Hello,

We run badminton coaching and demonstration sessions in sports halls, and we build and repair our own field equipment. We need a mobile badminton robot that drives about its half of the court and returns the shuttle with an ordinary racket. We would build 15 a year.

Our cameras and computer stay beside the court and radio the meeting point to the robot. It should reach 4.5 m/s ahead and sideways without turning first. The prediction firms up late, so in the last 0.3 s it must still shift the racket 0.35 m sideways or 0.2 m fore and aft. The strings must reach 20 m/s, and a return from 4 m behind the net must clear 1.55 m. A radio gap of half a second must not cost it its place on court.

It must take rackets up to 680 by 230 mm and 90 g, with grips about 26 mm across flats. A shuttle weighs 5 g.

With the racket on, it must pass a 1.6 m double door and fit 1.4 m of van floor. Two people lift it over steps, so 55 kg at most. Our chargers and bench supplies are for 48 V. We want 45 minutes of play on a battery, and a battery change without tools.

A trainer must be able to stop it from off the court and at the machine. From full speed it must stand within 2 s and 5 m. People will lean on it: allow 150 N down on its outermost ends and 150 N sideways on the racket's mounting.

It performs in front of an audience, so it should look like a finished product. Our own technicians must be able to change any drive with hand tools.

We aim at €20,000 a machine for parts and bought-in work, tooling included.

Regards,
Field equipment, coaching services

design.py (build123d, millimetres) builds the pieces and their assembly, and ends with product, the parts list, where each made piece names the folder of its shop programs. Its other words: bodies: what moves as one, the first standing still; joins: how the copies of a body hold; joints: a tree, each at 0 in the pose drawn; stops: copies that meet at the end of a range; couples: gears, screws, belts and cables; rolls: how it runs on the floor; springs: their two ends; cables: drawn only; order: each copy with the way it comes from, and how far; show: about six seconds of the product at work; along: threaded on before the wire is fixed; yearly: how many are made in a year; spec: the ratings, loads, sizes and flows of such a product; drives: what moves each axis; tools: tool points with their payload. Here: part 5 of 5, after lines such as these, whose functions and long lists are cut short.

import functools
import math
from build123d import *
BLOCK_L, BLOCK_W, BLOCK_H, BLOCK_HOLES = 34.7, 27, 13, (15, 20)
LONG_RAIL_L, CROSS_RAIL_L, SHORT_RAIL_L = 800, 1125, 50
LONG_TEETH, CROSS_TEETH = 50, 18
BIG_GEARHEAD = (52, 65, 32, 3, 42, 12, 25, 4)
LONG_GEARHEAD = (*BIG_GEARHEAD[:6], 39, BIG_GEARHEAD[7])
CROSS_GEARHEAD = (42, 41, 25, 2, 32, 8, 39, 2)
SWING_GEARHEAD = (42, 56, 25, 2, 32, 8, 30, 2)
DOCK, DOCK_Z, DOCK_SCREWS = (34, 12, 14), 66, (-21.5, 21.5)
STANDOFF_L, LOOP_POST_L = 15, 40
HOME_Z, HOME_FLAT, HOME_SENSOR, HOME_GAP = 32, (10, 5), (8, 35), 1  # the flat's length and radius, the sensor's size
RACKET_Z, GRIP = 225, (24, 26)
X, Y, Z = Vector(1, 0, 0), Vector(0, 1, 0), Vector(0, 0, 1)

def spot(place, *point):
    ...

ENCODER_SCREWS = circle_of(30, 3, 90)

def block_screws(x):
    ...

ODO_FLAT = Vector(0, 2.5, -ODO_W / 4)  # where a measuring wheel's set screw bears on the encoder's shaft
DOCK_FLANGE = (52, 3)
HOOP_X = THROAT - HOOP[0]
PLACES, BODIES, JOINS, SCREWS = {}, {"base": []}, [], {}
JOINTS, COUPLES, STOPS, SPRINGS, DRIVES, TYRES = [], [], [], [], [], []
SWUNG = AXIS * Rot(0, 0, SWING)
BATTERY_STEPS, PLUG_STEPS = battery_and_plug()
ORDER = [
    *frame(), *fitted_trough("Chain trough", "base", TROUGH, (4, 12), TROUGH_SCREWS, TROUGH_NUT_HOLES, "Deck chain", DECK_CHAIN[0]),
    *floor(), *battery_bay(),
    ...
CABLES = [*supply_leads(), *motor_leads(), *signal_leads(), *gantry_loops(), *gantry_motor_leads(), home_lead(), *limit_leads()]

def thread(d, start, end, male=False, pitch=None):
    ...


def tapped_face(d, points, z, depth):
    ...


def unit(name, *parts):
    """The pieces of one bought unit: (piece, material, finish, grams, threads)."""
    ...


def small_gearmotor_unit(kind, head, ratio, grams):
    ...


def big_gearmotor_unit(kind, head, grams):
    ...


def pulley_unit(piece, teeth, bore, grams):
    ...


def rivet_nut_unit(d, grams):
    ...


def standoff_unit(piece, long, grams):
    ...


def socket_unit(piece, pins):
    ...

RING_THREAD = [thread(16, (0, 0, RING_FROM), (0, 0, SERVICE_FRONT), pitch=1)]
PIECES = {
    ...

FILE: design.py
    **unit("conical spring washer 20 x 10.2 x 1.1, 1400 N as fitted", ("Idler spring", "spring steel 51CrV4", "phosphated, dark grey", 2)),
    **unit(
        "captive knurled thumb screw M5 x 10, with collar, head 20 x 11.5",
        ("Thumb screw", "steel", "zinc steel", 15, [thread(5, (0, 0, -4), (0, 0, -10), True)]),
    ),
    **unit(
        "backlash-free jaw coupling size 14, 30 x 35, 12.5 N m, 25 N m peak, keyed clamp hubs, bores 12",
        ("Coupling", "aluminium", "aluminium", 46),
    ),
    **big_gearmotor_unit("Big", BIG_GEARHEAD, 40),
    **big_gearmotor_unit("Long", LONG_GEARHEAD, 52),
    **small_gearmotor_unit("Cross", CROSS_GEARHEAD, 4.3, 240),
    **small_gearmotor_unit("Swing", SWING_GEARHEAD, 9, 340),
    **pulley_unit("Long pulley", LONG_TEETH, BIG_GEARHEAD[5], 200),
    **pulley_unit("Cross pulley", CROSS_TEETH, CROSS_GEARHEAD[5], 28),
    **unit(
        "toothed idler pulley AT5, 50 teeth, on two ball bearings, bore 10", ("Idler", "aluminium 6061", "aluminium", 175),
        ("Idler bearing", "steel", "steel", 60),
    ),
    # each belt ends in its two clamps, and is drawn closed between them
    **unit("timing belt AT5, 10 wide, polyurethane with steel cords, open, 2100 long", ("Long belt", "rubber", "#e6dfc8 rubber", 70)),
    **unit("timing belt AT5, 10 wide, polyurethane with steel cords, open, 2690 long", ("Cross belt", "rubber", "#e6dfc8 rubber", 90)),
    # the rollers of an omni wheel spin freely, and are drawn fast to it
    **unit(
        "double-row omni wheel 152 mm, 28 rollers, 45 kg, keyed bore 15", ("Omni wheel", "aluminium", "aluminium", 430),
        ("Omni wheel rollers", "rubber", "black rubber", 180),
    ),
    **unit(
        "double-row omni wheel 58 mm, aluminium hub, bore 6, tapped for a set screw",
        ("Measuring wheel", "aluminium", "aluminium", 45, [thread(4, ODO_FLAT + Y / 2, ODO_FLAT + Y * 8)]),
        ("Measuring wheel rollers", "rubber", "black rubber", 25),
    ),
    **unit(
        "incremental encoder 38 mm, 5 V, 1000 lines, open collector, 6 mm shaft with a flat",
        ("Odometer encoder", "aluminium", "black paint", 90, tapped_face(3, ENCODER_SCREWS, 0, 6)),
        ("Odometer encoder shaft", "steel", "steel", 10),
    ),
    **{
        k: v
        for piece, length in (("Long rail", LONG_RAIL_L), ("Cross rail", CROSS_RAIL_L), ("Short rail", SHORT_RAIL_L))
        for k, v in unit(f"profile rail miniature 12, {length} long", (piece, "bearing steel", "ground steel", 0.65 * length)).items()
    },
    **unit(
        "ball carriage for profile rail miniature 12, 2.84 kN",
        ("Carriage", "bearing steel", "ground steel", 34, tapped_face(3, block_screws(0), BLOCK_H, 4)),
    ),
    **unit("polyurethane buffer ring 20 x 10, for an 8 mm post", ("Buffer", "TPU", "#8a8070 plastic", 3.2)),
    **unit(
        "flange-mount Hall proximity sensor 23 x 14 x 6, 6 mT, 5 V, NPN, normally closed", ("Limit sensor", "pa6", "black plastic", 3),
    ),
    **unit(
        "strap handle 212 mm, spring steel in PVC, with end caps, 40 kg", ("Handle strap", "PVC", "black plastic", 45),
        ("Handle cap", "steel", "chrome", 14),
    ),
    **unit("snap-on cover for a strap handle's end cap, chrome plated", ("Handle cover", "ABS", "chrome", 1.3)),
    **unit("energy chain 10 x 16, radius 38, 23 links of 20, with its fixed end bracket", ("Deck chain", "pa6", "black plastic", 4)),
    **unit("energy chain 10 x 16, radius 38, 29 links of 20, with its fixed end bracket", ("Bridge chain", "pa6", "black plastic", 4)),
    **unit("pivoting end bracket with tie-wrap comb, for energy chain 10 x 16", ("Chain end", "pa6", "black plastic", 4)),
    **unit(
        "slide-in lithium-ion battery pack 48 V 12 Ah, 60 A, with protection board, thermistor, main fuse, on switch, "
        "2 A fused side outlet and a fused charge inlet behind a diode",
        ("Battery", "ABS", "#1c3f8c plastic", 3200),
    ),
    **unit(
        "blind-mate battery plug, 2 contacts of 60 A and 4 of 10 A, floating in a tapped flange",
        ("Dock plug", "pa6", "black plastic", 25, [thread(3, (x, 0, 0), (x, -DOCK_FLANGE[1], 0)) for x in DOCK_SCREWS]),
    ),
    **unit(
        "servo drive 48 V, 12 A, 30 A peak, CAN, with quick-stop, limit and home inputs, braking clamp and short-circuit braking",
        ("Servo drive", "aluminium", "black paint", 220),
    ),
    **unit(
        "solder-in servo drive module, two axes, 48 V, 5 A and 10 A peak each, CAN, with quick-stop, limit and home inputs "
        "and short-circuit braking",
        ("Drive module", "aluminium", "aluminium", 55),
    ),
    # the trainer carries its transmitter, which like the cameras is no part of the robot
    **unit(
        "radio emergency stop receiver with two-channel safety relay, 48 V, instant and 2.5 s delayed contacts, "
        "reset from its transmitter, 3 s start warning contact",
        ("Stop relay", "ABS", "#d8c020 plastic", 150),
    ),
    **unit(
        "vandal-proof momentary push button with nut, M12, 48 V 2 A",
        ("Start button", "stainless steel", "stainless steel", 7, [thread(12, (0, 0, -12), (0, 0, -0.5), True, 0.75)]),
        ("Start button nut", "brass, nickel plated", "nickel", 1.4, [thread(12, (0, 0, 0), (0, 0, 3), pitch=0.75)]),
    ),
    **unit("dc contactor 100 A, 48 V coil, with precharge", ("Contactor", "pa6", "black plastic", 190)),
    **unit(
        "latching mushroom emergency stop switch for a 16 mm hole, 2 NC contacts, 48 V 1 A",
        ("Stop button", "pa6", "red plastic", 11, [thread(16, (0, 0, -9.5), (0, 0, -0.5), True, 1)]),
        ("Stop button ring", "pa6", "grey plastic", 1.5, [thread(16, (0, 0, 0), (0, 0, 4), pitch=1)]),
        ("Stop button contacts", "pa6", "grey plastic", 5),
    ),
    **unit(
        "inductive proximity sensor M8 x 1, 35 long, 2 mm range, 5 V, NPN",
        ("Home sensor", "brass", "nickel", 12, [thread(8, (0, 0, 0.5), (0, 0, HOME_SENSOR[1] - 0.5), True)]),
    ),
    **socket_unit("Service socket", "6 pins, 5 A"), **socket_unit("Charge socket", "2 pins, 7 A"),
    # its screwed ring is drawn in one with it
    **unit("GX16 angled cable plug with cord grip, 6 contacts, 5 A", ("Lead plug", "zinc alloy, nickel plated", "nickel", 28, RING_THREAD)),
    **unit("screw cap for a GX16 socket", ("Charge cap", "pa6", "black plastic", 1.5, RING_THREAD)),
    **rivet_nut_unit(4, 1.1), **rivet_nut_unit(5, 1.6),
    **standoff_unit("Floor standoff", STANDOFF_L, 2.7), **standoff_unit("Loop post", LOOP_POST_L, 9.4),
    **unit(
        "strung carbon badminton racket, 668 mm", ("Racket frame", "carbon fibre", "#8c1c18 paint", 58),
        ("Racket grip", "beech", "black plastic", 28), ("Racket strings", "pa6", "white plastic", 4),
    ),
    **unit("D-sub plug insert, 37 way", ("Data insert", "steel", "steel", 14)),

    **unit("XT90 plug insert", ("Power insert", "pa6", "#d99a10 plastic", 8)),
    **unit(
        "male-female hexagon standoff M3 x 15 + 6, 5.5 across flats, brass",
        ("Standoff", "brass", "brass", 3.3, [thread(3, (0, 0, -0.75), (0, 0, -6), True), *tapped_face(3, [(0, 0)], STANDOFF_L, 6)]),
    ),
    **unit("large or penny washer ISO7093 M6, 18 x 1.6, zinc steel", ("Wheel washer", "steel", "zinc steel", 2.8)),
    **unit("shaft circlip DIN 471 15 x 1, groove 14.3 x 1.1", ("Circlip", "spring steel", "blackened spring steel", 0.7)),
    **unit("parallel key DIN6885 A 5 x 5 x 20, steel C45", ("Wheel key", "steel C45", "bright steel", 3.7)),
    **unit("parallel key DIN6885 A 4 x 4 x 16, steel C45", ("Axle key", "steel C45", "bright steel", 1.9)),
    **unit("parallel key DIN6885 A 4 x 4 x 10, steel C45", ("Gear key", "steel C45", "bright steel", 1.1)),
}
for springy in ("Long belt", "Cross belt", "Circlip", "Handle cover"):
    PIECES[springy]["flexible"] = True

product = {
    "name": "Mobile badminton robot",
    "yearly": 15,
    "pieces": PIECES,
    "bodies": BODIES,
    "joins": JOINS,
    "joints": JOINTS,
    "stops": STOPS,  # in play the drives and their limit sensors stop the slides short of the buffers
    "couples": COUPLES,
    "springs": SPRINGS,
    "drives": DRIVES,
    # the shuttle; the racket itself is drawn
    "tools": [{"on": "Racket frame-1", "at": spot(SWUNG, HOOP_X, 0, RACKET_Z), "payload_kg": 0.005}],
    "rolls": {"along": X, "wheels": TYRES},
    # Rails:
    #   48 V drives, 30 A, held to 60 A peak by the controller: battery, main fuse, dock plug, contactor, power board (two 6 mm2 leads);
    #     a 20 A fuse and an XT30 outlet for each servo drive; a 40 A fuse and an XT60 outlet for the gantry, 13 A, 34 A peak
    #   48 V logic, 1 A: the battery's switched side outlet (3 mm lead) or the service plug's bench supply, each through its own fuse
    #     and diode on the control board, so that the plug's pins are dead; there 5 V, 0.5 A and 3.3 V, 0.4 A are made from it
    #   charging, 54.6 V, 5 A: the capped socket in the left wall, 5 mm lead, dock plug
    # Motors and encoders; there are no holding brakes or fans. The drives brake into the battery, and one that loses its supply
    # shorts its motor's windings:
    #   4 wheel motors, 10 A, 25 A peak: servo drives 1 to 4, each with a 5 mm supply lead, a 5 mm motor lead and a 4 mm encoder lead
    #   long slide motor, 10 A, 17 A peak: servo drive 5, likewise
    #   2 cross slide motors, 3.2 A, 7 A peak: drive module on the bridge, 3.5 mm motor and encoder leads; fed through the deck chain
    #   2 swing motors, 3.2 A, 10 A peak: drive module in the tower, 3.5 mm motor and encoder leads; fed through the bridge chain
    #   on each drive board, which is lacquered: a 20 A fuse for the module, and a 1 A fuse for its 5 V converter
    #   swing home sensor, 5 V: 3 mm lead to the tower's drive board
    #   3 limit sensors a slide, 5 V: 2.5 mm leads to servo drive 5, and to the bridge's drive board
    #   in each chain: two 4 mm2 cores from an XT60 outlet to an XT60 inlet, and a 3 mm bus lead, all pin to pin
    # Sockets are JST XH, but VH for the gantry's motors and the logic supply, and PH for the start button and the swing's home sensor,
    #   so that on each board only sockets with the same pin-out take the same plug
    # Inputs and outputs of the control board:
    #   bus (CANH, CANL, GO): 3 mm leads through the five servo drives and on through both chains;
    #     120 ohms end it on the control board, and on the tower's drive board, whose jumper is soldered
    #   2 odometer encoders, 5 V: 4 mm leads. Gyroscope and radio: on the board. Service socket and plug: 7 mm leads
    #   stop relay: 5 mm lead. Contactor coil, 48 V 0.1 A: 3 mm lead, fed by that relay's delayed contacts alone
    #   sounder, 5 V: on the board, fed by that relay's warning contact. Start button: 3 mm lead; it wakes the controller, and moves nothing
    # Overtravel, without the controller: each slide's drive homes on the middle sensor, and from there holds its speed to what it can
    #   brake before the end. It stops at once if its count is 2 mm out at a sensor, and an end sensor, or its broken lead, bars all thrust
    #   that way 10 mm before the buffer
    # Stop, category 1, without the controller: the stop button (two channels, 4 mm lead), the trainer's transmitter or the loss of its
    #   signal drops the stop relay. GO falls at once. The slides brake at peak current, within 0.25 m. The wheel drives run down a ramp of
    #   their own, 1800 deg/s2, which asks 55 N a wheel and a grip of 0.5: from 5 m/s the base stands in 1.5 s and 3.8 m. After 2.5 s the
    #   contactor cuts every drive
    # Reset: only from the transmitter, outside the sweep; the sounder warns for 3 s before contactor and GO return
    "cables": CABLES,
    "order": ORDER,
    "show": [
        {"move": {"roll": 500, "long slide": -150, "cross slide": -380, "swing": -40}, "seconds": 1.3},
        {"move": {"long slide": 280, "swing": 150}, "seconds": 0.6},
        {"move": {"roll": 100, "long slide": -150, "cross slide": 420, "swing": 30}, "seconds": 1.6},
        {"move": {"long slide": 280, "swing": -165}, "seconds": 0.6},
        {"move": {"roll": 0, "long slide": 0, "cross slide": 0, "swing": 0}, "seconds": 1.6},
    ],
    "spec": {
        "grams": 40000,
        "volts": 48,
        "loads": [{"on": "Right pod-1", "newtons": 150, "way": -Z}, {"on": "Racket holder-1", "newtons": 150, "way": Y}],  # a hand
    },
}
